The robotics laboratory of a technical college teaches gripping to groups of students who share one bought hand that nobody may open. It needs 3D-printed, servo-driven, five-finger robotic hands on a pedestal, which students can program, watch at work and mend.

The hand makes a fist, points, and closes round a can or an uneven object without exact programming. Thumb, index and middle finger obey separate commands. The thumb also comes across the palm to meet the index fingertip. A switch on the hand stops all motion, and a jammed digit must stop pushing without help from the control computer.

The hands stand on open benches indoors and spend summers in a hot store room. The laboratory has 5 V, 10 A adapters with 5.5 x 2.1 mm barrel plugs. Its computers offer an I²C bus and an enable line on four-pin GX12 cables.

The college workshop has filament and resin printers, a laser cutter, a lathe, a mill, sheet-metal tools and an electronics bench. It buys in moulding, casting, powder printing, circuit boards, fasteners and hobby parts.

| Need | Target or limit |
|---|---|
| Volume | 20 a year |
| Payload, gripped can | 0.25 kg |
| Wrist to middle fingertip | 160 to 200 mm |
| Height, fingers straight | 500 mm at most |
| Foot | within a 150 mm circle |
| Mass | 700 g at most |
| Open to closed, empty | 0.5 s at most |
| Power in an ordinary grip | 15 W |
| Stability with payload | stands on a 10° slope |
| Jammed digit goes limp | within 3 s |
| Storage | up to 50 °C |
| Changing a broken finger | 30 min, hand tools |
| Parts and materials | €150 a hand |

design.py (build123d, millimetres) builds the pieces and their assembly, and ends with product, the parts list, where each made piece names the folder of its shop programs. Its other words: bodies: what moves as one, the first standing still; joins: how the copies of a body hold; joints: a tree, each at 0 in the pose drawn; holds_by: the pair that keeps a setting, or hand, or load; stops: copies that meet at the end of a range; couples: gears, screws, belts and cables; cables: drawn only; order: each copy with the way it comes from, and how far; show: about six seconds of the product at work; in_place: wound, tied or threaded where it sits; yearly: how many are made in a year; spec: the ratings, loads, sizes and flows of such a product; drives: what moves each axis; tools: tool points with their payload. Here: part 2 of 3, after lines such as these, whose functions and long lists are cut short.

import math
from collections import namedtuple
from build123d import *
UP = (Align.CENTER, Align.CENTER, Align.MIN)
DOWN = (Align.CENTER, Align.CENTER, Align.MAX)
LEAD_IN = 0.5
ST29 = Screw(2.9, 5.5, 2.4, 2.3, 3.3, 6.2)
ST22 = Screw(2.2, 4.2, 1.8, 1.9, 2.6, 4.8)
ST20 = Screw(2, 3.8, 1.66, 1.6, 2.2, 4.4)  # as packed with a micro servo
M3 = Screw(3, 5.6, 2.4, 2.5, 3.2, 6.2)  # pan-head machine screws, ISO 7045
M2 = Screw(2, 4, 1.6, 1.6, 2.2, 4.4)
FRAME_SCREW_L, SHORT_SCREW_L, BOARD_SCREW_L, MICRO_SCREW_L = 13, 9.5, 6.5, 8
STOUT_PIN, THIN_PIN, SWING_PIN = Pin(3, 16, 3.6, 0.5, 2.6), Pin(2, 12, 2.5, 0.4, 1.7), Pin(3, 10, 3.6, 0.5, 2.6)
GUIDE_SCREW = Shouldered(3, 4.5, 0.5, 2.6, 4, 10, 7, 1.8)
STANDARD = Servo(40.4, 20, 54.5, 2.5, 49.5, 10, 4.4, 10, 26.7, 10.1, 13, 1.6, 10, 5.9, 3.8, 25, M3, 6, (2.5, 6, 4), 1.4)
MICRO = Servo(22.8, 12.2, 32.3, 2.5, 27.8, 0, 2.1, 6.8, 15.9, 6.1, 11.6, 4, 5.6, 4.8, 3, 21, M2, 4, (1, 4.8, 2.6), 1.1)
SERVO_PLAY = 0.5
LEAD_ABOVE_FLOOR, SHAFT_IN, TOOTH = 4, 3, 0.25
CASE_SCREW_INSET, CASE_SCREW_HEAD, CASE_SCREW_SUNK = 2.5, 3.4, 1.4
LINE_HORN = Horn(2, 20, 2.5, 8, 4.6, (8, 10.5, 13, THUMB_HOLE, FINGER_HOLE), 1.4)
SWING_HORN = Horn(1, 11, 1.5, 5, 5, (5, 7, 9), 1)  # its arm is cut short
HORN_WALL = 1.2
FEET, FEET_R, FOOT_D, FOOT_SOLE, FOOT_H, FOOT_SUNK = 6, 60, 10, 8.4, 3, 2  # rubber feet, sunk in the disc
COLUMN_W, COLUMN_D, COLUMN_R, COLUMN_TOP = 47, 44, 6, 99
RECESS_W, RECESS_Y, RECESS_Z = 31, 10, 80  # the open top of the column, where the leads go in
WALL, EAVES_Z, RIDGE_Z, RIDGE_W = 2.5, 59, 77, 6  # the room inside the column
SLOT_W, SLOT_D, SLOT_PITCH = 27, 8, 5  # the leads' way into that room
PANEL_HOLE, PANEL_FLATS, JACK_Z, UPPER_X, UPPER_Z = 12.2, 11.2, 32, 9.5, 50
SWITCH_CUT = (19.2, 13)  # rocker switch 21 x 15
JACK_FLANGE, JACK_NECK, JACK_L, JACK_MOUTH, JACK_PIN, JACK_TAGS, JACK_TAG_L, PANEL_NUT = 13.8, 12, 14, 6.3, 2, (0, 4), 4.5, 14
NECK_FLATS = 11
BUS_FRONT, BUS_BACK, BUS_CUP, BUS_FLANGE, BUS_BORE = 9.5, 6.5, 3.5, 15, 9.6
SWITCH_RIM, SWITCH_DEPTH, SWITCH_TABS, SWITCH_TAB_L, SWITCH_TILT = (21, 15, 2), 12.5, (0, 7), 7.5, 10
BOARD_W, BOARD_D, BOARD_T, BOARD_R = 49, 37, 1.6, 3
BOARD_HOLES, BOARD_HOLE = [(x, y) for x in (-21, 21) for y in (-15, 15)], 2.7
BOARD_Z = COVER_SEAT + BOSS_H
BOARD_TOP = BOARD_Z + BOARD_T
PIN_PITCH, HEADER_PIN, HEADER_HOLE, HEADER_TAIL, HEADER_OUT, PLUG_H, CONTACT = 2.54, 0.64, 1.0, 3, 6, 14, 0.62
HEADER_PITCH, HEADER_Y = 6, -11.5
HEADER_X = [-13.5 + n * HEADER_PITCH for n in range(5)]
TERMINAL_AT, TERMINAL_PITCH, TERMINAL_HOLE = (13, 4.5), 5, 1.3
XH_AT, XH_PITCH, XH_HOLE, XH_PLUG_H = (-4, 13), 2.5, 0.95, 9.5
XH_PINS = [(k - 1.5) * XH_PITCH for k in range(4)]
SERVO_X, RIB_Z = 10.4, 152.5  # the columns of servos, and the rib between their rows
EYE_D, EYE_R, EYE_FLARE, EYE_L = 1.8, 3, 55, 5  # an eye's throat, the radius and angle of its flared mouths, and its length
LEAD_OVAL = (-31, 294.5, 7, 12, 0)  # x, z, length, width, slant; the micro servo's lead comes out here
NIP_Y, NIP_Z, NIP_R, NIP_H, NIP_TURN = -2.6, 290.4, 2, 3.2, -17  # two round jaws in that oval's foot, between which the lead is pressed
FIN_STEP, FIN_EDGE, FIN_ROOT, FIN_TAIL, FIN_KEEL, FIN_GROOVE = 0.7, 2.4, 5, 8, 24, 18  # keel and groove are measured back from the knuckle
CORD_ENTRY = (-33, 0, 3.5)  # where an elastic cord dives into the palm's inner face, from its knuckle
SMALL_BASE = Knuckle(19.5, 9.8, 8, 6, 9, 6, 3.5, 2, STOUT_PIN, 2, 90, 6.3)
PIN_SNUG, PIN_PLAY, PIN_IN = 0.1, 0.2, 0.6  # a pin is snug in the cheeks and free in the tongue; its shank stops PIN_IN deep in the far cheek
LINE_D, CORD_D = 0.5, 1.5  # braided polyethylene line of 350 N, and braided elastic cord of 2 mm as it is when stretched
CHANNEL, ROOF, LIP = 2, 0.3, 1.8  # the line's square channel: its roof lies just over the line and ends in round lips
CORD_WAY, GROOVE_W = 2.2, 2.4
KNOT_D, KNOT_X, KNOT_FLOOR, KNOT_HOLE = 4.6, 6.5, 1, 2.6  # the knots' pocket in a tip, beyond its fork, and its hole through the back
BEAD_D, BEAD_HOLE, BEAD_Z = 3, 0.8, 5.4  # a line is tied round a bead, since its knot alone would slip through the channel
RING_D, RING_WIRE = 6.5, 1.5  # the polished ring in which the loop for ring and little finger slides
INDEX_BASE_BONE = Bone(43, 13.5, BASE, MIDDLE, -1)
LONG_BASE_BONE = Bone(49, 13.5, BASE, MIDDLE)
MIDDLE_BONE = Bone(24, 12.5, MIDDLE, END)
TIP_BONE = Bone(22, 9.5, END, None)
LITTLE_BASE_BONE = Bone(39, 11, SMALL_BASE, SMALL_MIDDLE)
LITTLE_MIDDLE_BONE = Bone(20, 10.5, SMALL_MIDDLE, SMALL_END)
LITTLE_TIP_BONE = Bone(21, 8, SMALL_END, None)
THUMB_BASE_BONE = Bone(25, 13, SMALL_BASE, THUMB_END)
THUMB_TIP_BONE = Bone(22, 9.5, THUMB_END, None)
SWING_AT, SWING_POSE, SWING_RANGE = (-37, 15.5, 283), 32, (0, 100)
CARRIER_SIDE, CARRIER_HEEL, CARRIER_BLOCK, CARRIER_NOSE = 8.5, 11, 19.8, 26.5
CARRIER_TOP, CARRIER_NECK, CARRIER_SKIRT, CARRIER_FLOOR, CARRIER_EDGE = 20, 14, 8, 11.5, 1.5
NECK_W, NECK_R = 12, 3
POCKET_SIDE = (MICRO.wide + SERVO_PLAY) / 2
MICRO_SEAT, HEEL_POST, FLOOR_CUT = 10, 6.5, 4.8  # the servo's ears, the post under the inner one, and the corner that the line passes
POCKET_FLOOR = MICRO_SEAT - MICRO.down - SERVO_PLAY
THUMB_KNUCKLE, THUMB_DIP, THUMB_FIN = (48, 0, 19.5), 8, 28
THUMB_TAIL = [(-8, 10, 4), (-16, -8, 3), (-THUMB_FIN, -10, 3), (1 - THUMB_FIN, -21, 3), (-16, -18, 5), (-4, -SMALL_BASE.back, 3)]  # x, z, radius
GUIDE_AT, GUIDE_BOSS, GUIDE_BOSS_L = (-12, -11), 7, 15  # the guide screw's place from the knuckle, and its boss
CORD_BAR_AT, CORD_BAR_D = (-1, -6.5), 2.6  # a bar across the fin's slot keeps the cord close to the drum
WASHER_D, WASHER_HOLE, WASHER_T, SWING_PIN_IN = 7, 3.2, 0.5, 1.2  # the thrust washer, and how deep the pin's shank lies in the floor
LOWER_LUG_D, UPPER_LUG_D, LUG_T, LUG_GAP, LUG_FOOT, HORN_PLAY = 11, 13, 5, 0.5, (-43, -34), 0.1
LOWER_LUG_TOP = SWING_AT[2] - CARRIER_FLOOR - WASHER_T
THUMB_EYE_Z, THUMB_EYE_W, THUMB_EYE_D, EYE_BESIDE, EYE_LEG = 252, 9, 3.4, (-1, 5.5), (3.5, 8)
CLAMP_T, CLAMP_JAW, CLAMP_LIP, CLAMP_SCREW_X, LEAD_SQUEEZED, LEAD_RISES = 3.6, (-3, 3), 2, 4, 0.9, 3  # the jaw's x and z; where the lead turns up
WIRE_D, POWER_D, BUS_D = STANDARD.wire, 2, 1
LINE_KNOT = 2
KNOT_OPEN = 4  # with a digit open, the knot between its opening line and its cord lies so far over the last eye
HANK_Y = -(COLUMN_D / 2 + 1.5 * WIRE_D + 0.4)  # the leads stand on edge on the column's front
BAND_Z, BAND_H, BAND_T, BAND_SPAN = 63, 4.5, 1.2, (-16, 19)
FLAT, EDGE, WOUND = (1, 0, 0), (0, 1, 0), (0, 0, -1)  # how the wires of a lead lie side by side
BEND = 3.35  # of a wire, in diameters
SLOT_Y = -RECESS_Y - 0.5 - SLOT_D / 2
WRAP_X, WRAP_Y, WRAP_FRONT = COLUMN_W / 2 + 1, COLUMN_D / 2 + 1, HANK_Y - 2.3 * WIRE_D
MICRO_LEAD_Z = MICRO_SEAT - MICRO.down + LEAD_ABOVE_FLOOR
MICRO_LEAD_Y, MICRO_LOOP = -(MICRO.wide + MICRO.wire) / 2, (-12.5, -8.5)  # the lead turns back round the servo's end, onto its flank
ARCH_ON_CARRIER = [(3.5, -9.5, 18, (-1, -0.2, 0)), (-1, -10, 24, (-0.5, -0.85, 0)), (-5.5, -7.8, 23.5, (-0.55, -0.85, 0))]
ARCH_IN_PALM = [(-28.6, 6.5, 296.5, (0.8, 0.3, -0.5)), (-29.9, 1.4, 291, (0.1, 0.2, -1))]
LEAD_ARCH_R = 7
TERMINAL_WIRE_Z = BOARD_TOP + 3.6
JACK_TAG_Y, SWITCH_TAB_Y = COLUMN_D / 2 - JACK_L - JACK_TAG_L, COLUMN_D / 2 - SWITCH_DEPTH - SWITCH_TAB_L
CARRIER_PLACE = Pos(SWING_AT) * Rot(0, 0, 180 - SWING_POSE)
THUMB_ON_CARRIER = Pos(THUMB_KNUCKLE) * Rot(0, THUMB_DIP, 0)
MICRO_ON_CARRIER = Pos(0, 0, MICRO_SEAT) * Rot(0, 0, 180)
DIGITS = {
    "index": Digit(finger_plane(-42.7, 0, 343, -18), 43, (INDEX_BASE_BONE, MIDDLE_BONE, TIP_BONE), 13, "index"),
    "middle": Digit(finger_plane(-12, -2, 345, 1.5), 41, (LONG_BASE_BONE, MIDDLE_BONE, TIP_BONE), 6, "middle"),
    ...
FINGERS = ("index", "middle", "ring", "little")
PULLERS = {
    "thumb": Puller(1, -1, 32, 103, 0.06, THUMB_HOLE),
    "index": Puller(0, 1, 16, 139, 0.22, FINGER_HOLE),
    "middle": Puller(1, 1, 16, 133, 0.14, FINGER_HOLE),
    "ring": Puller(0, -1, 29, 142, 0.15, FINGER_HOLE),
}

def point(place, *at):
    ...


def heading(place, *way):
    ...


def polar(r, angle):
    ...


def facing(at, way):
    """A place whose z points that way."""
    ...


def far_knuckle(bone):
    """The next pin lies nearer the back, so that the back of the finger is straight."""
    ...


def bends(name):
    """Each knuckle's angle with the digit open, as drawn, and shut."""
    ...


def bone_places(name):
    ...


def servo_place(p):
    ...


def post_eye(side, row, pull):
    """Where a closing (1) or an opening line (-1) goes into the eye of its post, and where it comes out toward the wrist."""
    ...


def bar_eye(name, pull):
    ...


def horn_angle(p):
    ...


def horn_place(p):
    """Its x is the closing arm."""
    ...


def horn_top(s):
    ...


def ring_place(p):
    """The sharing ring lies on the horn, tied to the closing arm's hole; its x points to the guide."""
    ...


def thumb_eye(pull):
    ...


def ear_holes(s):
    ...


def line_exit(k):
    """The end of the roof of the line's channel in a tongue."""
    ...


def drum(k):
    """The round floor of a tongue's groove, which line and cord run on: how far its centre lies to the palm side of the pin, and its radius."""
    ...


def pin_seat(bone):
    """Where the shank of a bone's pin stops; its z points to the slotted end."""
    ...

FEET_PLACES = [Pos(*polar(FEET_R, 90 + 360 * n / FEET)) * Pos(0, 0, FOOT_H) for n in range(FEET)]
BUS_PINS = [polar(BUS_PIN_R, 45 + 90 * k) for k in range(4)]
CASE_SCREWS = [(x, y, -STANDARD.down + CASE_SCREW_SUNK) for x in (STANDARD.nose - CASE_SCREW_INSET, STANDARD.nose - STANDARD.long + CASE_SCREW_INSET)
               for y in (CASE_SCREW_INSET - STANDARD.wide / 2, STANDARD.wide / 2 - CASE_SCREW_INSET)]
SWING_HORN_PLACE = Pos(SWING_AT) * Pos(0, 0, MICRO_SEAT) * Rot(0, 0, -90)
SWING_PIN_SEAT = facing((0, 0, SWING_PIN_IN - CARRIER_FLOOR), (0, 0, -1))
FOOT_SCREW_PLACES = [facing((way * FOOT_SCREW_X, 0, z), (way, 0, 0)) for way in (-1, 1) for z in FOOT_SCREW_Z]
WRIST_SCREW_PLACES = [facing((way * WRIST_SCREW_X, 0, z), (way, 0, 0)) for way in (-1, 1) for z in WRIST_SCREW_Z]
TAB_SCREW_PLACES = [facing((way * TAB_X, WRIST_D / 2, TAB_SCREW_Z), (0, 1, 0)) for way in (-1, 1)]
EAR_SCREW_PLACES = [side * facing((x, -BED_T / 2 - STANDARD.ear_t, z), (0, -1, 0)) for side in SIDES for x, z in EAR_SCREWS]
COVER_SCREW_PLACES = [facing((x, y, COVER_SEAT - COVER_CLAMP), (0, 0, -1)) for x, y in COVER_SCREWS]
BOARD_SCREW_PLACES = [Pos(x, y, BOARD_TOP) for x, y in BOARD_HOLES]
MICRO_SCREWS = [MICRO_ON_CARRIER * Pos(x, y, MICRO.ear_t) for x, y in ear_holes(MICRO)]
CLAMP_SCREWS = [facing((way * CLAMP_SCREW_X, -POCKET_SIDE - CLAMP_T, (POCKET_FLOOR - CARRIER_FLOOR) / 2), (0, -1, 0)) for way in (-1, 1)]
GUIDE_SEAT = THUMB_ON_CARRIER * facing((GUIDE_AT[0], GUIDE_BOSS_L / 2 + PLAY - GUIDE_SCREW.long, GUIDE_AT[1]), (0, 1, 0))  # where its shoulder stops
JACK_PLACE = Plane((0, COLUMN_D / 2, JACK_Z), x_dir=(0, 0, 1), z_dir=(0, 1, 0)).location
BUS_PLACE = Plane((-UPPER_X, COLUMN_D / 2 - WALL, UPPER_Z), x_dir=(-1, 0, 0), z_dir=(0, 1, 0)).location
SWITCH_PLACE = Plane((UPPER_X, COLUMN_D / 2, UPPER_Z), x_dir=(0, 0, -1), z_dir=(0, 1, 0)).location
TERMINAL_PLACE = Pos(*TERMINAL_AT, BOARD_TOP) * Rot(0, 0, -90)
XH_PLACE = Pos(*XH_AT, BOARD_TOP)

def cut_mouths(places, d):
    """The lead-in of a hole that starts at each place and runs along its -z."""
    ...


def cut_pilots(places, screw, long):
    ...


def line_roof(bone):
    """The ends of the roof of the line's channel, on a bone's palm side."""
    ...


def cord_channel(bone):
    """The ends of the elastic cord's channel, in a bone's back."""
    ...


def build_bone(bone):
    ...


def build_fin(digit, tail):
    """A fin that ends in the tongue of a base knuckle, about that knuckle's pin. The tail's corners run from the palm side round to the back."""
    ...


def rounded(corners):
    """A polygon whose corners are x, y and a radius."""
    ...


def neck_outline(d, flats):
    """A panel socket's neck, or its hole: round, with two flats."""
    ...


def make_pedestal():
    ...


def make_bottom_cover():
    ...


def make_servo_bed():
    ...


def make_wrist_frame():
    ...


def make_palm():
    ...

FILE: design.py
def make_thumb_carrier():
    k, far = SMALL_BASE, 2 * THUMB_KNUCKLE[0]
    (centre, radius), lip = drum(k), point(THUMB_ON_CARRIER, line_exit(k).X, 0, k.crotch)
    pocket = (-MICRO.nose - SERVO_PLAY / 2, MICRO.long - MICRO.nose + SERVO_PLAY / 2)
    with BuildPart() as carrier:
        with BuildSketch(Plane.XY.offset(-CARRIER_FLOOR)):
            add(rounded([(CARRIER_BLOCK, CARRIER_SIDE, CARRIER_EDGE + 0.5), (-CARRIER_HEEL, CARRIER_SIDE, POCKET_SIDE), (-CARRIER_HEEL, -POCKET_SIDE, POCKET_SIDE - 2),
                         (CARRIER_BLOCK, -POCKET_SIDE, 0)]))
        extrude(amount=CARRIER_FLOOR + CARRIER_TOP)
        chamfer(carrier.edges().group_by(Axis.Z)[-1], CARRIER_EDGE / 2)
        with BuildSketch(Plane.YZ):  # the floor slopes away under the closed side
            Polygon((CARRIER_SIDE, -CARRIER_SKIRT), (CARRIER_SIDE - CARRIER_FLOOR + CARRIER_SKIRT, -CARRIER_FLOOR), (CARRIER_SIDE, -CARRIER_FLOOR), align=None)
        extrude(amount=far, both=True, mode=Mode.SUBTRACT)
        with BuildSketch(Plane.XZ):  # room for the line at its front corner, and for the lead under the heel
            Polygon((CARRIER_BLOCK, FLOOR_CUT - CARRIER_FLOOR), (CARRIER_BLOCK - FLOOR_CUT, -CARRIER_FLOOR), (CARRIER_BLOCK, -CARRIER_FLOOR), align=None)
            with Locations((pocket[0], MICRO_SEAT - HEEL_POST)):
                Rectangle(CARRIER_HEEL, far, align=Align.MAX)
        extrude(amount=far, both=True, mode=Mode.SUBTRACT)
        with BuildSketch(Plane.XZ):  # the neck
            add(rounded([(CARRIER_BLOCK - 1, 0, 0), (CARRIER_NOSE, 0, NECK_R), (CARRIER_NOSE, CARRIER_NECK, NECK_R), (CARRIER_BLOCK - 1, CARRIER_NECK, 0)]))
        extrude(amount=NECK_W / 2, both=True)
        add(THUMB_ON_CARRIER * build_fin(DIGITS["thumb"], THUMB_TAIL))
        with Locations(THUMB_ON_CARRIER * facing((GUIDE_AT[0], 0, GUIDE_AT[1]), (0, 1, 0))):
            Cylinder(GUIDE_BOSS / 2, GUIDE_BOSS_L)
        with BuildSketch(Plane.XZ) as slot:  # the line comes up round the guide screw onto the drum, and the cord runs between drum and bar
            add(rounded([(CARRIER_NOSE, 0, 0), (far, 0, 0), (far, far, 0), (lip.X, far, 0), (lip.X, lip.Z, LIP), (CARRIER_NOSE, 2 * NECK_R, 0)]))
            with Locations(Plane.XZ.to_local_coords(point(THUMB_ON_CARRIER, 0, 0, centre))):
                Circle(radius, mode=Mode.SUBTRACT)
            with Locations(Plane.XZ.to_local_coords(point(THUMB_ON_CARRIER, CORD_BAR_AT[0], 0, CORD_BAR_AT[1]))):
                Circle(CORD_BAR_D / 2, mode=Mode.SUBTRACT)
        extrude(slot.sketch, amount=GROOVE_W / 2, both=True, mode=Mode.SUBTRACT)
        with Locations((pocket[0], POCKET_SIDE, POCKET_FLOOR)):  # a micro servo slides into its pocket from the palm side, lead and all
            Box(pocket[1] - pocket[0], far, far, align=(Align.MIN, Align.MAX, Align.MIN), mode=Mode.SUBTRACT)
        with Locations((pocket[1] + (MICRO.ears - MICRO.long) / 2, POCKET_SIDE, MICRO_SEAT)):  # and its ears lie on the end wall and the heel
            Box(far, far, far, align=(Align.MAX, Align.MAX, Align.MIN), mode=Mode.SUBTRACT)
        with Locations((0, 0, MICRO_SEAT)):  # the side wall ends at the axis
            Box(far, far, far, align=(Align.MAX, Align.CENTER, Align.MIN), mode=Mode.SUBTRACT)
        cut_pilots(MICRO_SCREWS + CLAMP_SCREWS, ST20, MICRO_SCREW_L)
        for seat, shank, pilot, deep in ((SWING_PIN_SEAT, SWING_PIN.d, SWING_PIN.pilot, LUG_T), (GUIDE_SEAT, GUIDE_SCREW.shoulder, GUIDE_SCREW.pilot, GUIDE_BOSS_L)):
            with Locations(seat):
                Cylinder((shank + PIN_SNUG) / 2, deep, align=UP, mode=Mode.SUBTRACT)
                Cylinder(pilot / 2, deep, align=DOWN, mode=Mode.SUBTRACT)
        cut_mouths([GUIDE_SEAT * Pos(0, 0, GUIDE_SCREW.long)], GUIDE_SCREW.shoulder + PIN_SNUG)
    return carrier.part


def make_lead_clamp():
    back, face = -POCKET_SIDE - CLAMP_T, -MICRO.wide / 2 - LEAD_SQUEEZED
    half = CLAMP_SCREW_X + ST20.clear / 2 + 1.2
    with BuildPart() as clamp:
        with BuildSketch(Plane.YZ.offset(CLAMP_JAW[0])):  # the jaw; the lead leaves it over a round lip
            add(rounded([(back, POCKET_FLOOR, 0), (face, POCKET_FLOOR, 0), (face, CLAMP_JAW[1], CLAMP_LIP), (back, CLAMP_JAW[1], 0)]))
        extrude(amount=half - CLAMP_JAW[0])
        with Locations((0, back, -CARRIER_FLOOR)):  # its foot, on the edge of the carrier's floor
            Box(2 * half, CLAMP_T, CARRIER_FLOOR + POCKET_FLOOR, align=(Align.CENTER, Align.MIN, Align.MIN))
        with Locations(*CLAMP_SCREWS):
            Cylinder(ST20.clear / 2, CLAMP_T, align=DOWN, mode=Mode.SUBTRACT)
    return clamp.part


def make_index_finger_base():
    return build_bone(INDEX_BASE_BONE)


def make_long_finger_base():
    return build_bone(LONG_BASE_BONE)


def make_little_finger_base():
    return build_bone(LITTLE_BASE_BONE)


def make_finger_middle():
    return build_bone(MIDDLE_BONE)


def make_little_finger_middle():
    return build_bone(LITTLE_MIDDLE_BONE)


def make_finger_tip():
    return build_bone(TIP_BONE)


def make_little_finger_tip():
    return build_bone(LITTLE_TIP_BONE)


def make_thumb_base():
    return build_bone(THUMB_BASE_BONE)


def make_thumb_tip():
    return build_bone(THUMB_TIP_BONE)


def make_servo_board():
    with BuildPart() as board:
        with BuildSketch():
            RectangleRounded(BOARD_W, BOARD_D, BOARD_R)
            with Locations(*BOARD_HOLES):
                Circle(BOARD_HOLE / 2, mode=Mode.SUBTRACT)
            with Locations(*[(x, HEADER_Y) for x in HEADER_X]), GridLocations(0, PIN_PITCH, 1, 3):
                Circle(HEADER_HOLE / 2, mode=Mode.SUBTRACT)
            with Locations(XH_AT), GridLocations(XH_PITCH, 0, len(XH_PINS), 1):
                Circle(XH_HOLE / 2, mode=Mode.SUBTRACT)
            with Locations(TERMINAL_AT), GridLocations(0, TERMINAL_PITCH, 1, 2):
                Circle(TERMINAL_HOLE / 2, mode=Mode.SUBTRACT)
        extrude(amount=BOARD_T)
    return board.part


# ---------------------------------------------------------------- bought pieces

def cut_cross(top, d):
    with Locations((0, 0, top)):
        Box(0.55 * d, 0.14 * d, 0.4 * d, mode=Mode.SUBTRACT)
        Box(0.14 * d, 0.55 * d, 0.4 * d, mode=Mode.SUBTRACT)


def make_screw(screw, long, taper=0.4):
    with BuildPart() as part:
        with BuildSketch(Plane.XZ):
            Polygon((0, -long), ((0.5 - taper) * screw.d, -long), (screw.d / 2, 2 * taper * screw.d - long), (screw.d / 2, 0), (screw.head / 2, 0),
                    (screw.head / 2, 0.55 * screw.high), (0.33 * screw.head, screw.high), (0, screw.high), align=None)
        revolve(axis=Axis.Z)
        cut_cross(screw.high, screw.head)
    return part.part


def make_pin(pin):
    """The shank stands on z = 0, and the thread hangs under it."""
    with BuildPart() as part:
        with Locations((0, 0, -pin.thread)):
            Cylinder(pin.d / 2, pin.long, align=UP)
        chamfer(part.edges().filter_by(GeomType.CIRCLE), 0.1 * pin.d)
        with Locations((0, 0, pin.long - pin.thread)):
            Box(2 * pin.d, 0.15 * pin.d, 0.3 * pin.d, align=DOWN, mode=Mode.SUBTRACT)
    return part.part


def make_guide_screw():
    """The shoulder stands on z = 0, and the thread hangs under it."""
    s = GUIDE_SCREW
    with BuildPart() as part:
        Cylinder(s.d / 2, s.thread, align=DOWN)
        Cylinder(s.shoulder / 2, s.long, align=UP)
        with Locations((0, 0, s.long)):
            Cylinder(s.head / 2, s.high, align=UP)
        fillet(part.edges().group_by(Axis.Z)[-1], s.high / 3)
        chamfer(part.edges().group_by(Axis.Z)[0], 0.1 * s.d)
        with Locations((0, 0, s.long + s.high)):
            Box(2 * s.head, 0.8, s.high / 2, align=DOWN, mode=Mode.SUBTRACT)
    return part.part


def make_thrust_washer():
    with BuildPart() as washer:
        Cylinder(WASHER_D / 2, WASHER_T, align=UP)
        Hole(WASHER_HOLE / 2)
    return washer.part


def make_sharing_ring():
    with BuildPart() as ring:
        Torus((RING_D - RING_WIRE) / 2, RING_WIRE / 2)
    return ring.part


def make_ring_lashing():
    """Turns of line through the horn's hole, over the sharing ring's wire and round the horn's end, about the ring's middle."""
    hole, over = -(RING_D + LINE_D) / 2, (RING_WIRE + LINE_D) / 2
    end, under, tight = hole + LINE_HORN.tip / 2 + LINE_D / 3, -over - LINE_HORN.thick, 0.6 * LINE_D
    turn = Plane.XZ * rounded([(hole, under, tight), (end, under, tight), (end, over, over), (hole, over, over)]).wire()
    with BuildPart() as lashing:
        with BuildSketch(Plane(turn @ 0, z_dir=turn % 0)):
            Circle(LINE_D / 2)
        sweep(path=turn)
    return lashing.part


def make_rubber_foot():
    with BuildPart() as foot:
        Cone(FOOT_SOLE / 2, FOOT_D / 2, FOOT_H, align=DOWN)
    return foot.part


def make_servo_case(s):
    mid = s.nose - s.long / 2
    with BuildPart() as case:
        with BuildSketch(Plane.XY.offset(-s.down)):
            with Locations((mid, 0)):
                RectangleRounded(s.long, s.wide, s.wide / 16)
        extrude(amount=s.down + s.up)
        chamfer(case.faces().filter_by(Plane.XY).edges(), s.wide / 40)
        for z in (-0.15 * s.down, -0.75 * s.down):  # seams between gear cover, body and lid
            with BuildSketch(Plane.XY.offset(z)):
                with Locations((mid, 0)):
                    Rectangle(s.long + 1, s.wide + 1)
                    RectangleRounded(s.long - 0.5, s.wide - 0.5, s.wide / 16, mode=Mode.SUBTRACT)
            extrude(amount=0.25, mode=Mode.SUBTRACT)
        with BuildSketch():
            with Locations((mid, 0)):
                RectangleRounded(s.ears, s.wide, s.wide / 12)
            with Locations(*ear_holes(s)):
                Circle(s.hole / 2, mode=Mode.SUBTRACT)
        extrude(amount=s.ear_t)
        with BuildSketch(Plane.XY.offset(s.up)):
            Circle(s.collar / 2)
            with Locations((-s.collar / 2 - 0.15 * s.gear, 0)):
                Circle(s.gear / 2)
        extrude(amount=s.collar_h)
        with Locations((0, 0, s.up + s.collar_h)):
            Hole(s.spline / 2 + 0.05, SHAFT_IN)
        with Locations((s.nose, 0, LEAD_ABOVE_FLOOR - s.down)):  # the boot, where the lead comes out
            Box(*s.boot, align=(Align.MIN, Align.CENTER, Align.CENTER))
            Box(2 * s.boot[0], 3 * s.wire + 0.3, s.wire + 0.3, mode=Mode.SUBTRACT)
        if s.across:
            with Locations(*CASE_SCREWS):
                Cylinder(CASE_SCREW_HEAD / 2 + 0.1, CASE_SCREW_SUNK, align=DOWN, mode=Mode.SUBTRACT)
    return case.part


def spline(d, teeth):
    return [polar(d / 2 - TOOTH * (k % 2), 180 * k / teeth) for k in range(2 * teeth)]


def make_servo_output(s):
    with BuildPart() as output:
        with Locations((0, 0, s.up + s.collar_h)):
            Cylinder(s.spline / 2, SHAFT_IN, align=DOWN)
        with BuildSketch(Plane.XY.offset(s.up + s.collar_h)):
            Polygon(*spline(s.spline, s.teeth), align=None)
        extrude(amount=s.spline_h)
        with Locations((0, 0, horn_top(s) - HORN_WALL)):
            Hole(s.screw.d / 2, s.screw_l)
    return output.part


def make_servo_horn(s, h):
    top = horn_top(s)
    with BuildPart() as horn:
        with BuildSketch(Plane.XY.offset(top)):
            for way in (1, -1)[:h.arms]:
                end = way * (h.reach - h.tip / 2)
                Polygon((0, -way * h.root / 2), (end, -way * h.tip / 2), (end, way * h.tip / 2), (0, way * h.root / 2), align=None)
                with Locations((end, 0)):
                    Circle(h.tip / 2)
                with Locations(*[(way * x, 0) for x in h.holes]):
                    Circle(h.hole / 2, mode=Mode.SUBTRACT)
        extrude(amount=-h.thick)
        with Locations((0, 0, top)):
            Cylinder(s.spline / 2 + HORN_WALL, s.spline_h + HORN_WALL - 0.5, align=DOWN)
            Hole(s.screw.clear / 2)
        with BuildSketch(Plane.XY.offset(top - HORN_WALL)):
            Polygon(*spline(s.spline - 0.02, s.teeth), align=None)
        extrude(amount=-s.spline_h, mode=Mode.SUBTRACT)
    return horn.part


def make_case_screw():
    with BuildPart() as head:  # only the head of one of the four long screws that close a standard servo
        Cylinder(CASE_SCREW_HEAD / 2, CASE_SCREW_SUNK - 0.1, align=UP)
        cut_cross(CASE_SCREW_SUNK - 0.1, CASE_SCREW_HEAD)
    return head.part


def make_line_bead():
    with BuildPart() as bead:
        Sphere(BEAD_D / 2)
        Hole(BEAD_HOLE / 2)
    return bead.part


def make_rubber_band():
    front = HANK_Y - 1.5 * WIRE_D - 0.1
    with BuildPart() as band:
        with BuildSketch(Plane.XY.offset(BAND_Z)):
            corner_x, corner_y = COLUMN_W / 2 - COLUMN_R, COLUMN_D / 2 - COLUMN_R
            for grown, mode in ((BAND_T, Mode.ADD), (0, Mode.SUBTRACT)):
                with BuildSketch(mode=mode):
                    Polygon((-corner_x, corner_y), (-corner_x, -corner_y), (BAND_SPAN[0] + 2, front + COLUMN_R), (BAND_SPAN[1] - 3, front + COLUMN_R),
                            (corner_x, -corner_y), (corner_x, corner_y), align=None)
                    offset(amount=COLUMN_R + grown)
        extrude(amount=BAND_H)
    return band.part


def make_power_socket():
    with BuildPart() as jack:
        extrude(neck_outline(JACK_NECK, NECK_FLATS), amount=-JACK_L)
        Cylinder(JACK_FLANGE / 2, 2, align=UP)
        chamfer(jack.edges().group_by(Axis.Z)[-1], 0.5)
        with Locations((0, 0, -8)):
            Cylinder(JACK_MOUTH / 2, 10, align=UP, mode=Mode.SUBTRACT)
            Cylinder(JACK_PIN / 2, 9, align=UP)
        with Locations(*[(0, y, -JACK_L) for y in JACK_TAGS]):
            Box(2.8, 0.5, JACK_TAG_L, align=DOWN)
    return jack.part


def make_panel_nut():
    with BuildPart() as nut:
        with BuildSketch():
            RegularPolygon(PANEL_NUT / 2, 6, major_radius=False)
            Circle(JACK_NECK / 2, mode=Mode.SUBTRACT)
        extrude(amount=2)
    return nut.part


def make_bus_socket():
    with BuildPart() as socket:
        extrude(neck_outline(JACK_NECK, NECK_FLATS), amount=BUS_FRONT)
        Cylinder(JACK_NECK / 2, BUS_BACK, align=DOWN)
        Cylinder(BUS_FLANGE / 2, 2, align=DOWN)
        with Locations((0, 0, 1)):
            Cylinder(BUS_BORE / 2, BUS_FRONT, align=UP, mode=Mode.SUBTRACT)
        with Locations((BUS_BORE / 2, 0, 1)):  # the slot for the plug's key
            Box(1.2, 2.2, BUS_FRONT, align=UP, mode=Mode.SUBTRACT)
        with Locations(*[(p.X, p.Y, -BUS_BACK - BUS_CUP) for p in BUS_PINS]):
            Cylinder(0.5, BUS_CUP + BUS_BACK + BUS_FRONT - 2, align=UP)
    return socket.part


def make_switch_housing():
    long, wide = SWITCH_CUT
    with BuildPart() as housing:
        Box(*SWITCH_RIM, align=UP)
        fillet(housing.edges().filter_by(Axis.Z), 1)
        chamfer(housing.faces().sort_by(Axis.Z)[-1].edges(), 0.5)
        Box(long - 0.3, wide - 0.3, SWITCH_DEPTH, align=DOWN)
        with BuildSketch(Plane.XZ):  # snap wedges
            Polygon((long / 2 - 0.2, -WALL), (long / 2 - 0.2, -8), (long / 2 + 0.5, -WALL - 0.3), align=None)
            mirror(about=Plane.YZ)
        extrude(amount=2.8, both=True)
        with Locations((0, 0, -4.6)):
            Box(long - 2.3, wide - 1.7, SWITCH_DEPTH, align=UP, mode=Mode.SUBTRACT)
        with Locations((0, 0, 1)):
            Cylinder(0.65, wide - 0.8, rotation=(90, 0, 0), mode=Mode.SUBTRACT)
        with Locations(*[(x, 0, -SWITCH_DEPTH) for x in SWITCH_TABS]):
            Box(0.8, 4.8, SWITCH_TAB_L, align=DOWN)
    return housing.part


def make_switch_rocker():
    r = SWITCH_CUT[0] / 2 - 1.3
    horn = 1.3 + r * math.tan(math.radians(SWITCH_TILT))
    with BuildPart() as rocker:
        with BuildSketch(Plane.XZ):
            Circle(r)
            Polygon((0, 1.3), (-r, horn), (-r, -2), (r, -2), (r, horn), align=None, mode=Mode.INTERSECT)
        extrude(amount=SWITCH_CUT[1] / 2 - 1, both=True)
        Cylinder(0.6, SWITCH_CUT[1] - 0.9, rotation=(90, 0, 0))
    return rocker.part


def make_terminal_block():
    with BuildPart() as block:
        with BuildSketch(Plane.YZ):
            Polygon((-4, 0), (3.6, 0), (3.6, 6.4), (3.2, 10), (-2.6, 10), (-4, 6.4), align=None)
        extrude(amount=TERMINAL_PITCH, both=True)
        with GridLocations(TERMINAL_PITCH, 0, 2, 1):
            with Locations((0, -2, 2)):
                Box(3, 6, 3.2, align=UP, mode=Mode.SUBTRACT)
            with Locations((0, 0, 8.2)):
                Cylinder(1.9, 2, align=UP, mode=Mode.SUBTRACT)
                Box(3.4, 0.6, 1.6, mode=Mode.SUBTRACT)
            Cylinder(0.5, 3.8, align=DOWN)
    return block.part


def make_header_bar():
    with BuildPart() as bar:
        Box(PIN_PITCH, 3 * PIN_PITCH, PIN_PITCH, align=UP)
        with GridLocations(0, PIN_PITCH, 1, 3):
            Box(HEADER_PIN, HEADER_PIN, PIN_PITCH, align=UP, mode=Mode.SUBTRACT)
    return bar.part


def make_header_pin():
    with BuildPart() as pin:
        with Locations((0, 0, -HEADER_TAIL)):
            Box(HEADER_PIN, HEADER_PIN, HEADER_TAIL + PIN_PITCH + HEADER_OUT, align=UP)
        chamfer(pin.faces().filter_by(Plane.XY).edges(), HEADER_PIN / 4)
    return pin.part


def make_servo_plug():
    with BuildPart() as plug:
        Box(PIN_PITCH + 0.1, 3 * PIN_PITCH + 0.2, PLUG_H, align=UP)
        chamfer(plug.edges().filter_by(Axis.Z).group_by(Axis.X)[0], 0.6)
        with GridLocations(0, PIN_PITCH, 1, 3):
            Box(CONTACT, CONTACT, HEADER_OUT + 0.5, align=UP, mode=Mode.SUBTRACT)
            with Locations((0, 0, PLUG_H)):
                Cylinder(WIRE_D / 2 + 0.1, 3, align=DOWN, mode=Mode.SUBTRACT)
    return plug.part


def make_bus_header():  # JST XH
    with BuildPart() as header:
        Box(12.4, 5.75, 7, align=UP)
        with Locations((0, 0, 2)):
            Box(10.8, 4.2, 7, align=UP, mode=Mode.SUBTRACT)
            with Locations((-3.75, -2.5), (3.75, -2.5)):  # the plug's keys run here
                Box(1.2, 2, 7, align=UP, mode=Mode.SUBTRACT)
        with Locations(*[(x, 0, -3.4) for x in XH_PINS]):
            Box(HEADER_PIN, HEADER_PIN, 9.4, align=UP)
    return header.part


def make_bus_plug():
    with BuildPart() as plug:
        with Locations((0, 0, 2)):
            Box(10.6, 4, XH_PLUG_H - 2, align=UP)
            with Locations((-3.75, -2.3), (3.75, -2.3)):
                Box(1, 0.8, XH_PLUG_H - 2, align=UP)
            with Locations(*[(x, 0) for x in XH_PINS]):
                Box(CONTACT, CONTACT, 4.3, align=UP, mode=Mode.SUBTRACT)
        with Locations(*[(x, 0, XH_PLUG_H) for x in XH_PINS]):
            Cylinder(BUS_D / 2 + 0.1, 2, align=DOWN, mode=Mode.SUBTRACT)
    return plug.part


def pin_place(name, joint):
    return bone_places(name)[joint] * pin_seat(DIGITS[name].bones[joint])


def bead_centre(bone):
    return Vector(bone.near.crotch + KNOT_X + (BEAD_D - KNOT_D) / 2, 0, BEAD_Z - bone.near.back)


def bead_place(name):
    tip = DIGITS[name].bones[-1]
    mouth, end = line_roof(tip)
    return bone_places(name)[-1] * facing(bead_centre(tip), end - mouth)


if __name__ == "__main__":
    frame_screw, short_screw = make_screw(ST29, FRAME_SCREW_L), make_screw(ST29, SHORT_SCREW_L)
    board_screw, micro_screw, bead = make_screw(ST22, BOARD_SCREW_L), make_screw(ST20, MICRO_SCREW_L), make_line_bead()
    case, output, horn = make_servo_case(STANDARD), make_servo_output(STANDARD), make_servo_horn(STANDARD, LINE_HORN)
    horn_screw, micro_horn_screw = (make_screw(s.screw, s.screw_l, taper=0.08) for s in (STANDARD, MICRO))
    case_screw, header_bar, header_pin, plug, nut = make_case_screw(), make_header_bar(), make_header_pin(), make_servo_plug(), make_panel_nut()
    long_base, middle, tip = make_long_finger_base(), make_finger_middle(), make_finger_tip()
    stout_pin, thin_pin, foot = make_pin(STOUT_PIN), make_pin(THIN_PIN), make_rubber_foot()
    assembly = Compound(children=[
        Location() * make_pedestal(),  # Pedestal-1
        Location() * make_bottom_cover(),  # Bottom cover-1
        Location() * make_servo_bed(),  # Servo bed-1
        Location() * make_wrist_frame(),  # Wrist frame-1
        Location() * make_palm(),  # Palm-1
        bone_places("index")[0] * make_index_finger_base(),  # Index finger base-1
        *[bone_places(name)[0] * long_base for name in ("middle", "ring")],  # Long finger base
        bone_places("little")[0] * make_little_finger_base(),  # Little finger base-1
        *[bone_places(name)[1] * middle for name in FINGERS[:3]],  # Finger middle
        bone_places("little")[1] * make_little_finger_middle(),  # Little finger middle-1
        *[bone_places(name)[2] * tip for name in FINGERS[:3]],  # Finger tip
        bone_places("little")[2] * make_little_finger_tip(),  # Little finger tip-1
        CARRIER_PLACE * make_thumb_carrier(),  # Thumb carrier-1
        CARRIER_PLACE * make_lead_clamp(),  # Lead clamp-1
        bone_places("thumb")[0] * make_thumb_base(),  # Thumb base-1
        bone_places("thumb")[1] * make_thumb_tip(),  # Thumb tip-1
        *[pin_place(name, 0) * stout_pin for name in DIGITS],  # Base pin
        *[pin_place(name, 1) * thin_pin for name in DIGITS],  # Middle pin
        *[pin_place(name, 2) * thin_pin for name in FINGERS],  # End pin
        *[bead_place(name) * bead for name in DIGITS],  # Line bead
        CARRIER_PLACE * SWING_PIN_SEAT * make_pin(SWING_PIN),  # Swing pin-1
        Pos(*SWING_AT[:2], LOWER_LUG_TOP) * make_thrust_washer(),  # Thrust washer-1
        CARRIER_PLACE * GUIDE_SEAT * make_guide_screw(),  # Guide screw-1

        ring_place(PULLERS["ring"]) * make_sharing_ring(),  # Sharing ring-1
        ring_place(PULLERS["ring"]) * make_ring_lashing(),  # Ring lashing-1
        *[servo_place(p) * case for p in PULLERS.values()],  # Servo case
        *[horn_place(p) * output for p in PULLERS.values()],  # Servo output
        *[horn_place(p) * horn for p in PULLERS.values()],  # Servo horn
        *[horn_place(p) * Pos(0, 0, horn_top(STANDARD)) * horn_screw for p in PULLERS.values()],  # Horn screw
        *[servo_place(p) * facing(at, (0, 0, -1)) * case_screw for p in PULLERS.values() for at in CASE_SCREWS],  # Servo lid screw
        CARRIER_PLACE * MICRO_ON_CARRIER * make_servo_case(MICRO),  # Micro servo case-1
        SWING_HORN_PLACE * make_servo_output(MICRO),  # Micro servo output-1
        SWING_HORN_PLACE * make_servo_horn(MICRO, SWING_HORN),  # Micro servo horn-1
        SWING_HORN_PLACE * Pos(0, 0, horn_top(MICRO)) * micro_horn_screw,  # Micro horn screw-1
        *[place * frame_screw for place in FOOT_SCREW_PLACES + WRIST_SCREW_PLACES + TAB_SCREW_PLACES],  # Frame screw
        *[place * short_screw for place in EAR_SCREW_PLACES],  # Servo screw
        *[place * short_screw for place in COVER_SCREW_PLACES],  # Cover screw
        *[place * board_screw for place in BOARD_SCREW_PLACES],  # Board screw
        *[CARRIER_PLACE * place * micro_screw for place in MICRO_SCREWS],  # Micro servo screw
        *[CARRIER_PLACE * place * micro_screw for place in CLAMP_SCREWS],  # Clamp screw
        Pos(0, 0, BOARD_Z) * make_servo_board(),  # Servo board-1
        *[Pos(x, HEADER_Y, BOARD_TOP) * header_bar for x in HEADER_X],  # Header bar
        *[Pos(x, HEADER_Y + k * PIN_PITCH, BOARD_TOP) * header_pin for x in HEADER_X for k in (-1, 0, 1)],  # Header pin
        *[Pos(x, HEADER_Y, BOARD_TOP + PIN_PITCH) * plug for x in HEADER_X],  # Servo plug
        TERMINAL_PLACE * make_terminal_block(),  # Terminal block-1
        XH_PLACE * make_bus_header(),  # Bus header-1
        XH_PLACE * make_bus_plug(),  # Bus plug-1
        JACK_PLACE * make_power_socket(),  # Power socket-1
        BUS_PLACE * make_bus_socket(),  # Bus socket-1
        *[place * nut for place in (JACK_PLACE * Pos(0, 0, -WALL - 2), BUS_PLACE * Pos(0, 0, WALL))],  # Panel nut
        SWITCH_PLACE * make_switch_housing(),  # Power switch housing-1
        SWITCH_PLACE * Pos(0, 0, 1) * Rot(0, -SWITCH_TILT, 0) * make_switch_rocker(),  # Power switch rocker-1
        *[place * foot for place in FEET_PLACES],  # Rubber foot
        Location() * make_rubber_band(),  # Rubber band-1
    ])


# ---------------------------------------------------------------- cables

def way(body, corners, radius, place=Location()):
    """Points and directions along straight runs that are joined by arcs."""
    corners = [point(place, *c) for c in corners]
    runs = [(b - a).normalized() for a, b in zip(corners, corners[1:])]
    marks = [(corners[0], runs[0])]
    for corner, before, after in zip(corners[1:], runs, runs[1:]):
        half = math.radians(before.get_angle(after)) / 2
        tangent, inset = radius * math.tan(half), radius / math.cos(half) - radius
        middle = [(corner + (after - before).normalized() * inset, (before + after).normalized())] if half > 0.4 else []
        marks += [(corner - before * tangent, before), *middle, (corner + after * tangent, after)] if tangent > 0.05 else []
    marks.append((corners[-1], runs[-1]))
    marks = [m for m, last in zip(marks, [None] + marks) if not last or (m[0] - last[0]).dot(m[1]) > 0.05]
    return [[body, list(p), list(d)] for p, d in marks]


def cable(d, finish, through):
    return {"d": d, "finish": finish, "through": through}


def body_names(name):
    return [f"{name} {bone}" for bone in (("base", "tip") if name == "thumb" else ("base", "middle", "tip"))]


def through_bones(name, pull):
    """A closing line (1) or an elastic cord (-1) through the bones of a digit, to its knot in the tip."""
    marks = []
    for body, bone, place in zip(body_names(name), DIGITS[name].bones, bone_places(name)):
        if pull > 0:
            a, b = (end - Vector(0, 0, ROOF) for end in line_roof(bone))
            lip = (b - a).normalized() * LIP
            corners = [a + lip, b - lip if bone.far else bead_centre(bone)]
            if bone.far and bone.far.dip:  # under the lip, and level from there to the drum
                corners[1:] = [point(far_knuckle(bone), x, 0, bone.far.arm - ROOF) for x in (-bone.far.mouth - LIP - LEAD_IN, -bone.far.mouth)]
        else:
            corners = [*cord_channel(bone), point(far_knuckle(bone), 0, 0, -bone.far.cord)] if bone.far else cord_channel(bone)
        marks += way(body, corners, 2, place)
    return marks


def in_eye(a, b):
    """The corners of a line in an eye."""
    inward = (b - a).normalized() * EYE_L / 4
    return [a + inward, b - inward]


def from_horn(name, pull, onward):
    """A closing (1) or an opening line (-1) from its horn, through its post and on through more corners."""
    puller = DIGITS[name].puller
    p = PULLERS[puller]
    tie, eye = point(horn_place(p), pull * p.hole, 0, horn_top(STANDARD) + LINE_D), in_eye(*post_eye(p.side, p.row, pull))
    marks = []
    if puller == "ring" and pull > 0:  # the loop's two legs meet in the sharing ring, and pass over and under its wire
        wire, r, side = (RING_D - RING_WIRE) / 2, (RING_WIRE + LINE_D) / 2, 1 if name == "ring" else -1
        marks = way("ring horn", [(wire - r, 0, 0), (wire - r, 0, side * r), (wire, 0, side * r)], r, ring_place(p))[:-1]
        tie = point(ring_place(p), wire, 0, side * r)
    toward = (eye[0] - tie).normalized()
    return marks + [[f"{puller} horn", list(tie), list(toward)]] + way("frame", [eye[0] - toward * EYE_L, *eye, *onward], 2)


def in_thumb_eye(pull, toward):
    """The corners of a line in its eye under the thumb, where it lies against the side that it leaves by."""
    low, high = in_eye(*thumb_eye(pull))
    side = Vector(toward.X - high.X, toward.Y - high.Y).normalized() * ((THUMB_EYE_D if pull > 0 else EYE_D) - LINE_D) / 2
    return [low, high + side]


def closing_line(name):
    root, k = DIGITS[name].root, DIGITS[name].bones[0].near
    if name == "thumb":
        centre, radius = drum(k)
        guide = Vector(GUIDE_AT) + polar((GUIDE_SCREW.shoulder + LINE_D) / 2, -28)
        on_drum = [Vector(0, centre) + polar(radius + LINE_D / 2, angle) for angle in (155, 122, 90)]
        corners = [point(root, p.X, 0, p.Y) for p in (guide, *on_drum)]
        eye = in_thumb_eye(1, corners[0])
        marks = from_horn(name, 1, eye[:1]) + way("thumb carrier", [(eye[0] + eye[1]) / 2, eye[1], *corners], 2)
    else:
        marks = from_horn(name, 1, in_eye(*bar_eye(name, 1)) + [point(root, x, 0, k.arm - ROOF) for x in (1 - FIN_KEEL, line_exit(k).X - LIP)])
    return cable(LINE_D, "light grey fabric", marks + through_bones(name, 1))


def cord_way(name):
    """An opening line's corners in its last eye, and those of the cord from there to the base knuckle."""
    root, k = DIGITS[name].root, DIGITS[name].bones[0].near
    if name == "thumb":
        on_bar = Vector(CORD_BAR_AT) + polar((CORD_BAR_D + CORD_D) / 2 + 0.2, 122)
        corners = [point(root, *at) for at in ((on_bar.X, 0, on_bar.Y), (k.crotch / 2, 0, -(k.cord + k.duct) / 2))]
        return in_thumb_eye(-1, corners[0]), corners
    return in_eye(*bar_eye(name, -1)), [point(root, *at) for at in (CORD_ENTRY, (-FIN_GROOVE, 0, -k.duct), (0, 0, -k.cord))]


def cord_knot(name):
    """Where a digit's opening line is tied to its cord. It moves toward the digit as the horn pays the line out."""
    p, ((_, low), (high, *_)) = PULLERS[DIGITS[name].puller], cord_way(name)
    paid_out = p.hole * (math.cos(math.radians(p.open)) - math.cos(math.radians(horn_angle(p))))
    return low + (high - low).normalized() * (KNOT_OPEN + paid_out)


def horn_knot(puller, pull):
    p = PULLERS[puller]
    ends = [(pull * p.hole, 0, horn_top(STANDARD) + z) for z in (0, LINE_KNOT)]
    return cable(LINE_KNOT, "light grey fabric", way(f"{puller} horn", ends, 0, horn_place(p)))


def opening_line(name):
    return cable(LINE_D, "light grey fabric", from_horn(name, -1, cord_way(name)[0] + [cord_knot(name)]))


def cord(name):
    knot, corners = cord_knot(name), cord_way(name)[1]
    start = way("frame", [knot, *corners], 4)
    if name == "thumb":  # its knot stays at the eye, and the rest swings
        start[1:] = way("thumb carrier", [(knot + corners[0]) / 2, *corners], 4)
    return cable(CORD_D, "black fabric", start + through_bones(name, -1))


def flat_lead(corners, number, on_carrier=(), d=WIRE_D):
    """The three wires of a servo's lead to its plug. Each corner is x, y, z and the way in which the wires lie side by side; runs on the carrier have their own radius."""
    x, wires = HEADER_X[number], []
    corners = corners + [(x, HEADER_Y, 40, (0, -1, 0)), (x, HEADER_Y, BOARD_TOP + PIN_PITCH + PLUG_H - 2, (0, -PIN_PITCH / d, 0))]
    for k, colour in ((-1, "#ffa238 plastic"), (0, "#ee6420 plastic"), (1, "#a85424 plastic")):
        aside = lambda rows: [Vector(row[:3]) + Vector(row[3]) * k * d for row in rows]
        first = [mark for rows, radius in on_carrier for mark in way("thumb carrier", aside(rows), radius, CARRIER_PLACE)]
        wires.append(cable(d, colour, first + way("frame", aside(corners), BEND * d)))
    return wires


def from_servo(puller):
    """A lead's first run, straight out of its servo's boot."""
    return [(*point(servo_place(PULLERS[puller]), STANDARD.nose + x, 0, LEAD_ABOVE_FLOOR - STANDARD.down), FLAT) for x in (LEAD_IN, 7)]


def down_slot(number, aside=FLAT):
    """Down the slot in the column."""
    return [((number - 2) * SLOT_PITCH, SLOT_Y, z, aside) for z in (RECESS_Z - 1, EAVES_Z)]


def hank(down, up, foot):
    return [(down, HANK_Y, 76, EDGE), (down, HANK_Y, foot, EDGE), (up, HANK_Y, foot, EDGE), (up, HANK_Y, 71, EDGE)]


def leads():
    ring = from_servo("ring") + [
        (12, WRAP_Y + 0.5, 88, (0.6, 0, -0.8)), (WRAP_X, WRAP_Y, 86, WOUND), (WRAP_X, -WRAP_Y, 88, WOUND), (17, WRAP_FRONT, 82, WOUND),
        (0, WRAP_FRONT, 77.5, WOUND), (-15, WRAP_FRONT, 78.5, WOUND), (-WRAP_X, -WRAP_Y, 79, WOUND), (-WRAP_X, WRAP_Y, 78, WOUND),
        (WRAP_X, WRAP_Y, 77, WOUND), (WRAP_X, -WRAP_Y, 78, WOUND), (17, WRAP_FRONT, 75.5, WOUND), (-7, WRAP_FRONT - 1.5, 71.5, (-1, 0, -1)),
        (-10, WRAP_FRONT - 1.5, 88, (-1, 0, 0)), (-10, SLOT_Y, 88, (-1, 0, 0))] + down_slot(0, (-1, 0, 0))
    thumb = from_servo("thumb") + [(-9.7, -17, 94, FLAT), (-9.7, HANK_Y, 84, EDGE)] + hank(-9.7, -0.3, 45) + [(-5, HANK_Y, 90, FLAT), (-5, SLOT_Y, 90, FLAT)] + down_slot(1)
    swing = ARCH_IN_PALM + [(LEAD_OVAL[0], NIP_Y, NIP_Z, WOUND), (-32.5, -9, NIP_Z + 0.4, (0.6, 0.6, -0.6)), (-32.5, -8.6, 270, FLAT), (-33.2, -8, 250, EDGE), (-25.8, -9, 207, EDGE),
             (-26.5, -11, 165, EDGE), (-25.4, -11, 116, EDGE), (-23.2, HANK_Y - 0.3, 102, EDGE)] + hank(-13.5, 3.5, 39.5) + [(0, HANK_Y, 86, FLAT), (0, SLOT_Y, 86, FLAT)] + down_slot(2)
    index = from_servo("index") + [(-SERVO_X, 9.5, 227, FLAT), (-16, -9.5, 227, FLAT), (-22.4, -14.6, 205, EDGE), (-22.4, -14.6, 117, EDGE), (-21.5, HANK_Y - 0.3, 103, EDGE)] \
        + hank(-11.6, 1.6, 41.5) + [(1, HANK_Y, 81, EDGE), (-1.5, -17, 101, EDGE), (11, -17, 101, EDGE), (6, SLOT_Y, 87, (0.7, 0.7, 0))] + down_slot(3)
    middle = from_servo("middle") + [(SERVO_X, -9.5, 227, FLAT), (14, 12, 227, FLAT), (26, 14, 207, EDGE), (26.3, -2, 168, EDGE), (25.8, -11, 118, EDGE),
                                     (25.8, -15, 99, EDGE), (21.5, HANK_Y - 0.3, 94, EDGE)] + hank(16.8, 7.4, 40) + [(11.5, HANK_Y, 90, FLAT), (10.5, SLOT_Y, 90, FLAT)] + down_slot(4)
    level = [(-MICRO.nose, 0, (0, -1, 0)), (-MICRO.nose - MICRO.boot[0], 0, (0, -1, 0)), (MICRO_LOOP[0], 0, (0, 0, 1)), (*MICRO_LOOP, (0, 0, 1)),
             (CLAMP_JAW[0] - 1, MICRO_LEAD_Y, (0, 0, 1)), (LEAD_RISES, MICRO_LEAD_Y, (-1, 0, 1))]
    lip, free = ((LEAD_RISES, MICRO_LEAD_Y, CLAMP_JAW[1] + z, (-1, 0, 0)) for z in (0, 1))
    on_carrier = [([(x, y, MICRO_LEAD_Z, aside) for x, y, aside in level] + [lip], BEND * MICRO.wire), ([free] + ARCH_ON_CARRIER, LEAD_ARCH_R)]
    return flat_lead(ring, 0) + flat_lead(thumb, 1) + flat_lead(swing, 2, on_carrier, MICRO.wire) + flat_lead(index, 3) + flat_lead(middle, 4)


def supply():
    """The wires to the board lie in loops, so that the cover comes down far enough to reach the terminal and the plugs."""
    plus, minus = (TERMINAL_AT[1] + side * TERMINAL_PITCH / 2 for side in (-1, 1))
    (centre, sleeve), (common, fed) = JACK_TAGS, (UPPER_Z - z for z in SWITCH_TABS)
    to_switch = [(centre, JACK_TAG_Y, JACK_Z), (centre, -5, JACK_Z), (UPPER_X, -5, fed), (UPPER_X, SWITCH_TAB_Y, fed)]
    to_board = [(UPPER_X, SWITCH_TAB_Y, common), (UPPER_X, -6, common), (5, -6, 65), (-10, -6, 65), (-17.5, -6, 52), (-17.5, -6, 27), (0, -6.5, 27),
                (2, plus, TERMINAL_WIRE_Z), (TERMINAL_AT[0], plus, TERMINAL_WIRE_Z)]
    back = [(sleeve, JACK_TAG_Y, JACK_Z), (sleeve, -4.5, JACK_Z), (18.5, -7, JACK_Z), (18.5, -7, 54), (18.5, minus, 54), (18.5, minus, 27.4), (2, minus, 27.4),
            (2, minus, TERMINAL_WIRE_Z), (TERMINAL_AT[0], minus, TERMINAL_WIRE_Z)]
    return [cable(POWER_D, colour, way("frame", corners, BEND * POWER_D)) for colour, corners in (("red plastic", to_switch), ("red plastic", to_board), ("black plastic", back))]


def bus():
    cups = sorted((point(BUS_PLACE, p.X, p.Y, -BUS_BACK - BUS_CUP) for p in BUS_PINS), key=lambda cup: round(cup.X))
    top, wires = BOARD_TOP + XH_PLUG_H, []
    for k, (cup, pin, colour) in enumerate(zip(cups, XH_PINS, ("black", "white", "yellow", "green"))):
        x, inner = XH_AT[0] + pin, 1.2 * (cup.Z < UPPER_Z)
        y, loop, back = 6.1 - inner, UPPER_Z + 13 - inner, inner - 3.1
        corners = [cup, (cup.X, y, cup.Z), (cup.X, y, loop), (cup.X, back, loop), (x, back, top + 3.5), (x, XH_AT[1], top + 3.5), (x, XH_AT[1], top - 1.5)]
        wires.append(cable(BUS_D, f"{colour} plastic", way("frame", corners, BEND * BUS_D)))
    return wires


# ---------------------------------------------------------------- the product

BONE_COPIES = {
    "index": ("Index finger base-1", "Finger middle-1", "Finger tip-1"),
    "middle": ("Long finger base-1", "Finger middle-2", "Finger tip-2"),
    "ring": ("Long finger base-2", "Finger middle-3", "Finger tip-3"),
    "little": ("Little finger base-1", "Little finger middle-1", "Little finger tip-1"),
    "thumb": ("Thumb base-1", "Thumb tip-1"),
}
PIN_COPIES = {name: [f"{pin}-{n}" for pin in ("Base pin", "Middle pin", "End pin")[:len(BONE_COPIES[name])]] for n, name in enumerate(DIGITS, 1)}
BEADS = {name: f"Line bead-{n}" for n, name in enumerate(DIGITS, 1)}
Hinge = namedtuple("Hinge", "name digit on copy parent pin place bone low pose high")
HINGES = [Hinge(body, name, ["thumb carrier" if name == "thumb" else "frame", *body_names(name)][k], BONE_COPIES[name][k],
                ["Thumb carrier-1" if name == "thumb" else "Palm-1", *BONE_COPIES[name]][k], PIN_COPIES[name][k], bone_places(name)[k], digit.bones[k], *bends(name)[k])
          for name, digit in DIGITS.items() for k, body in enumerate(body_names(name))]
SERVO_NO = {puller: n for n, puller in enumerate(PULLERS, 1)}
BLUE, BLACK = "#3f78f0 plastic", "#262420 plastic"
SERVO_UNIT = "hobby servo standard 55 g, metal gears, potentiometer, limp without pulses, 0.83 N m and 1.7 A stalled at 5 V"
MICRO_UNIT = "hobby servo micro 16 g, metal gears, two ball bearings, potentiometer, limp without pulses, 0.3 N m and 1.2 A stalled at 5 V"
HEADER_UNIT = "pin header 1x3, 2.54 mm pitch, straight, 3 A"
SWITCH_UNIT = "KCD1 snap-in rocker switch, 1-pole, 250 V 10 A"


def printed(name, finish):
    return {name: {"folder": name.lower().replace(" ", "_"), "material": "PETG", "finish": finish}}


def bought(name, material, finish, grams, **more):
    return {"bought": name, "material": material, "finish": finish, "grams": grams, **more}


def bought_pin(pin):
    thread = {"male": True, "d": pin.d, "pitch": -pin.pitch, "from": [0, 0, 0], "to": [0, 0, -pin.thread]}
    grams = round(0.0075 * math.pi / 4 * pin.d ** 2 * pin.long, 1)
    return bought(f"slotted headless screw with shank, DIN 427 M{pin.d}x{pin.long}", "stainless steel 304", "stainless steel", grams, threads=[thread])


def panel_thread(male, z0, z1):
    return [{"male": male, "d": JACK_NECK, "pitch": 1, "from": [0, 0, z0], "to": [0, 0, z1]}]


def shaft_thread(s, pitch):
    top = horn_top(s) - HORN_WALL
    return [{"male": False, "d": s.screw.d, "pitch": pitch, "from": [0, 0, top], "to": [0, 0, top - s.screw_l]}]


def copies(name, numbers):
    return [f"{name}-{n}" for n in numbers]


def put(what, way_in, travel):
    return {"put": what if isinstance(what, list) else [what], "from": list(way_in), "travel": travel}


def screw_steps(name, first, places, travel=16):
    """One step for the screws that come from one side."""
    sides = {}
    for n, place in enumerate(places, first):
        sides.setdefault(tuple(round(v, 4) for v in heading(place, 0, 0, 1)), []).append(f"{name}-{n}")
    return [put(group, side, travel) for side, group in sides.items()]


def pin_step(h, travel):
    return put(h.pin, heading(h.place, 0, h.bone.side, 0), travel)


def digit_steps(name):
    base, *outer = [h for h in HINGES if h.digit == name]
    aside = [{"put": [base.copy]}] + [step for h in outer for step in (put(h.copy, heading(h.place, 1, 0, 0), 20), pin_step(h, 20))]
    return [{"group": name, "steps": aside}, put(f"@{name}", heading(base.place, 1, 0, 0), 28), pin_step(base, 45)]


def servo_steps(puller):
    n = SERVO_NO[puller]
    parts = [f"Servo {part}-{n}" for part in ("case", "output")] + copies("Servo lid screw", range(4 * n - 3, 4 * n + 1))
    return put(parts, heading(servo_place(PULLERS[puller]), 0, 0, 1), 45)


def horn_steps(puller):
    return [put(f"{part}-{SERVO_NO[puller]}", heading(servo_place(PULLERS[puller]), 0, 0, 1), 10) for part in ("Servo horn", "Horn screw")]


def curl(**shares):
    """Horn angles that shut each digit by that share of its travel."""
    return {f"{name} horn": round((share - PULLERS[name].curl) * (PULLERS[name].shut - PULLERS[name].open)) for name, share in shares.items()}


AT_REST = {f"{puller} horn": 0 for puller in PULLERS} | {"thumb swing": 0}

product = {
    "name": "3D-printed servo robotic hand",
    "yearly": 20,
    "pieces": {
        **printed("Pedestal", BLACK), **printed("Bottom cover", BLACK), **printed("Wrist frame", BLACK),
        **printed("Servo bed", BLUE), **printed("Palm", BLUE), **printed("Thumb carrier", BLUE), **printed("Lead clamp", BLUE),
        **{name: entry for bones in BONE_COPIES.values() for copy in bones for name, entry in printed(copy[:-2], BLUE).items()},
        "Servo board": {"folder": "servo_board", "material": "FR4", "finish": "green plastic"},
        "Base pin": bought_pin(STOUT_PIN),
        "Middle pin": bought_pin(THIN_PIN),
        "End pin": bought_pin(THIN_PIN),
        "Swing pin": bought_pin(SWING_PIN),
        "Frame screw": {"bought": f"TAPPING {ST29.d}x{FRAME_SCREW_L}"},
        **{name: {"bought": f"TAPPING {ST29.d}x{SHORT_SCREW_L}"} for name in ("Servo screw", "Cover screw")},
        "Board screw": {"bought": f"TAPPING {ST22.d}x{BOARD_SCREW_L}"},
        **{name: {"bought": f"TAPPING {ST20.d}x{MICRO_SCREW_L}"} for name in ("Micro servo screw", "Clamp screw")},
        "Guide screw": bought(f"slotted pan head screw with shoulder, DIN 923 M{GUIDE_SCREW.d}x{GUIDE_SCREW.long}", "stainless steel 304", "stainless steel", 1.7,
                              threads=[{"male": True, "d": GUIDE_SCREW.d, "pitch": -GUIDE_SCREW.pitch, "from": [0, 0, 0], "to": [0, 0, -GUIDE_SCREW.thread]}]),
        "Thrust washer": bought(f"ptfe washer M3, {WASHER_HOLE} x {WASHER_D} x {WASHER_T}", "ptfe", "white plastic", 0.033),
        "Sharing ring": bought(f"solid fishing ring {RING_D} x {RING_WIRE}, seamless, polished, black nickel", "stainless steel 304", "blackened steel", 0.22),
        "Ring lashing": bought(f"braided fishing line {LINE_D} mm, 350 N", "polyethylene", "light grey fabric", 0.01, flexible=True),
        "Line bead": bought("round bead 3 mm, hole 0.8 mm", "brass", "brass", 0.1),
        "Servo case": bought(SERVO_UNIT, "pa6, glass-filled", "black plastic", 53),
        "Servo output": bought(SERVO_UNIT, "brass", "brass", 1.2, threads=shaft_thread(STANDARD, 0.5)),
        "Servo horn": bought("double-arm horn 40 mm, 25-tooth spline", "pa66, glass-filled", "black plastic", 1),
        "Horn screw": {"bought": f"ISO7045 M{M3.d}x{STANDARD.screw_l}", "finish": "blackened steel"},
        "Servo lid screw": bought(SERVO_UNIT, "zinc steel", "zinc steel", 0.09),
        "Micro servo case": bought(MICRO_UNIT, "pa6, glass-filled", "black plastic", 15.1),
        "Micro servo output": bought(MICRO_UNIT, "brass", "brass", 0.7, threads=shaft_thread(MICRO, 0.4)),
        "Micro servo horn": bought("single-arm horn, 21-tooth spline", "pom", "black plastic", 0.3),
        "Micro horn screw": {"bought": f"ISO7045 M{M2.d}x{MICRO.screw_l}"},
        "Header bar": bought(HEADER_UNIT, "pbt, glass-filled", "black plastic", 0.06),
        "Header pin": bought(HEADER_UNIT, "brass, gold flash", "gold", 0.04),
        "Servo plug": bought("JR servo plug, 3 pins, 2.54 mm pitch, 3 A", "pa66", "black plastic", 0.5),
        "Terminal block": bought("terminal block, 2 poles, pcb 5.00 mm, 2.5 mm2, 300 V, 10 A", "pa66", "green plastic", 2),
        "Bus header": bought("JST XH header, 4 pins, 2.5 mm pitch, 3 A", "pa66", "white plastic", 0.4),
        "Bus plug": bought("JST XH plug, 4 pins, 2.5 mm pitch, 3 A", "pa66", "white plastic", 0.4),
        "Power socket": bought("DC barrel socket DC-099, panel 5.5 x 2.1, M12, 24 V 10 A", "brass, nickel-plated", "nickel", 6, threads=panel_thread(True, -JACK_L, 0)),
        "Bus socket": bought("GX aviation connector, 12 mm panel socket, 4 pins, 125 V, 5 A", "zinc alloy, nickel plated", "nickel", 6.2, threads=panel_thread(True, 0, BUS_FRONT)),
        "Panel nut": bought("panel nut M12x1", "brass, nickel plated", "nickel", 1, threads=panel_thread(False, 0, 2)),
        "Power switch housing": bought(SWITCH_UNIT, "pa66", "black plastic", 3),
        "Power switch rocker": bought(SWITCH_UNIT, "pa66", "black plastic", 1),
        "Rubber foot": {"bought": f"FOOT {FOOT_D}x{FOOT_H}"},
        "Rubber band": bought("rubber band 60 x 5", "rubber NR", "#ecdc9c rubber", 1),
    },
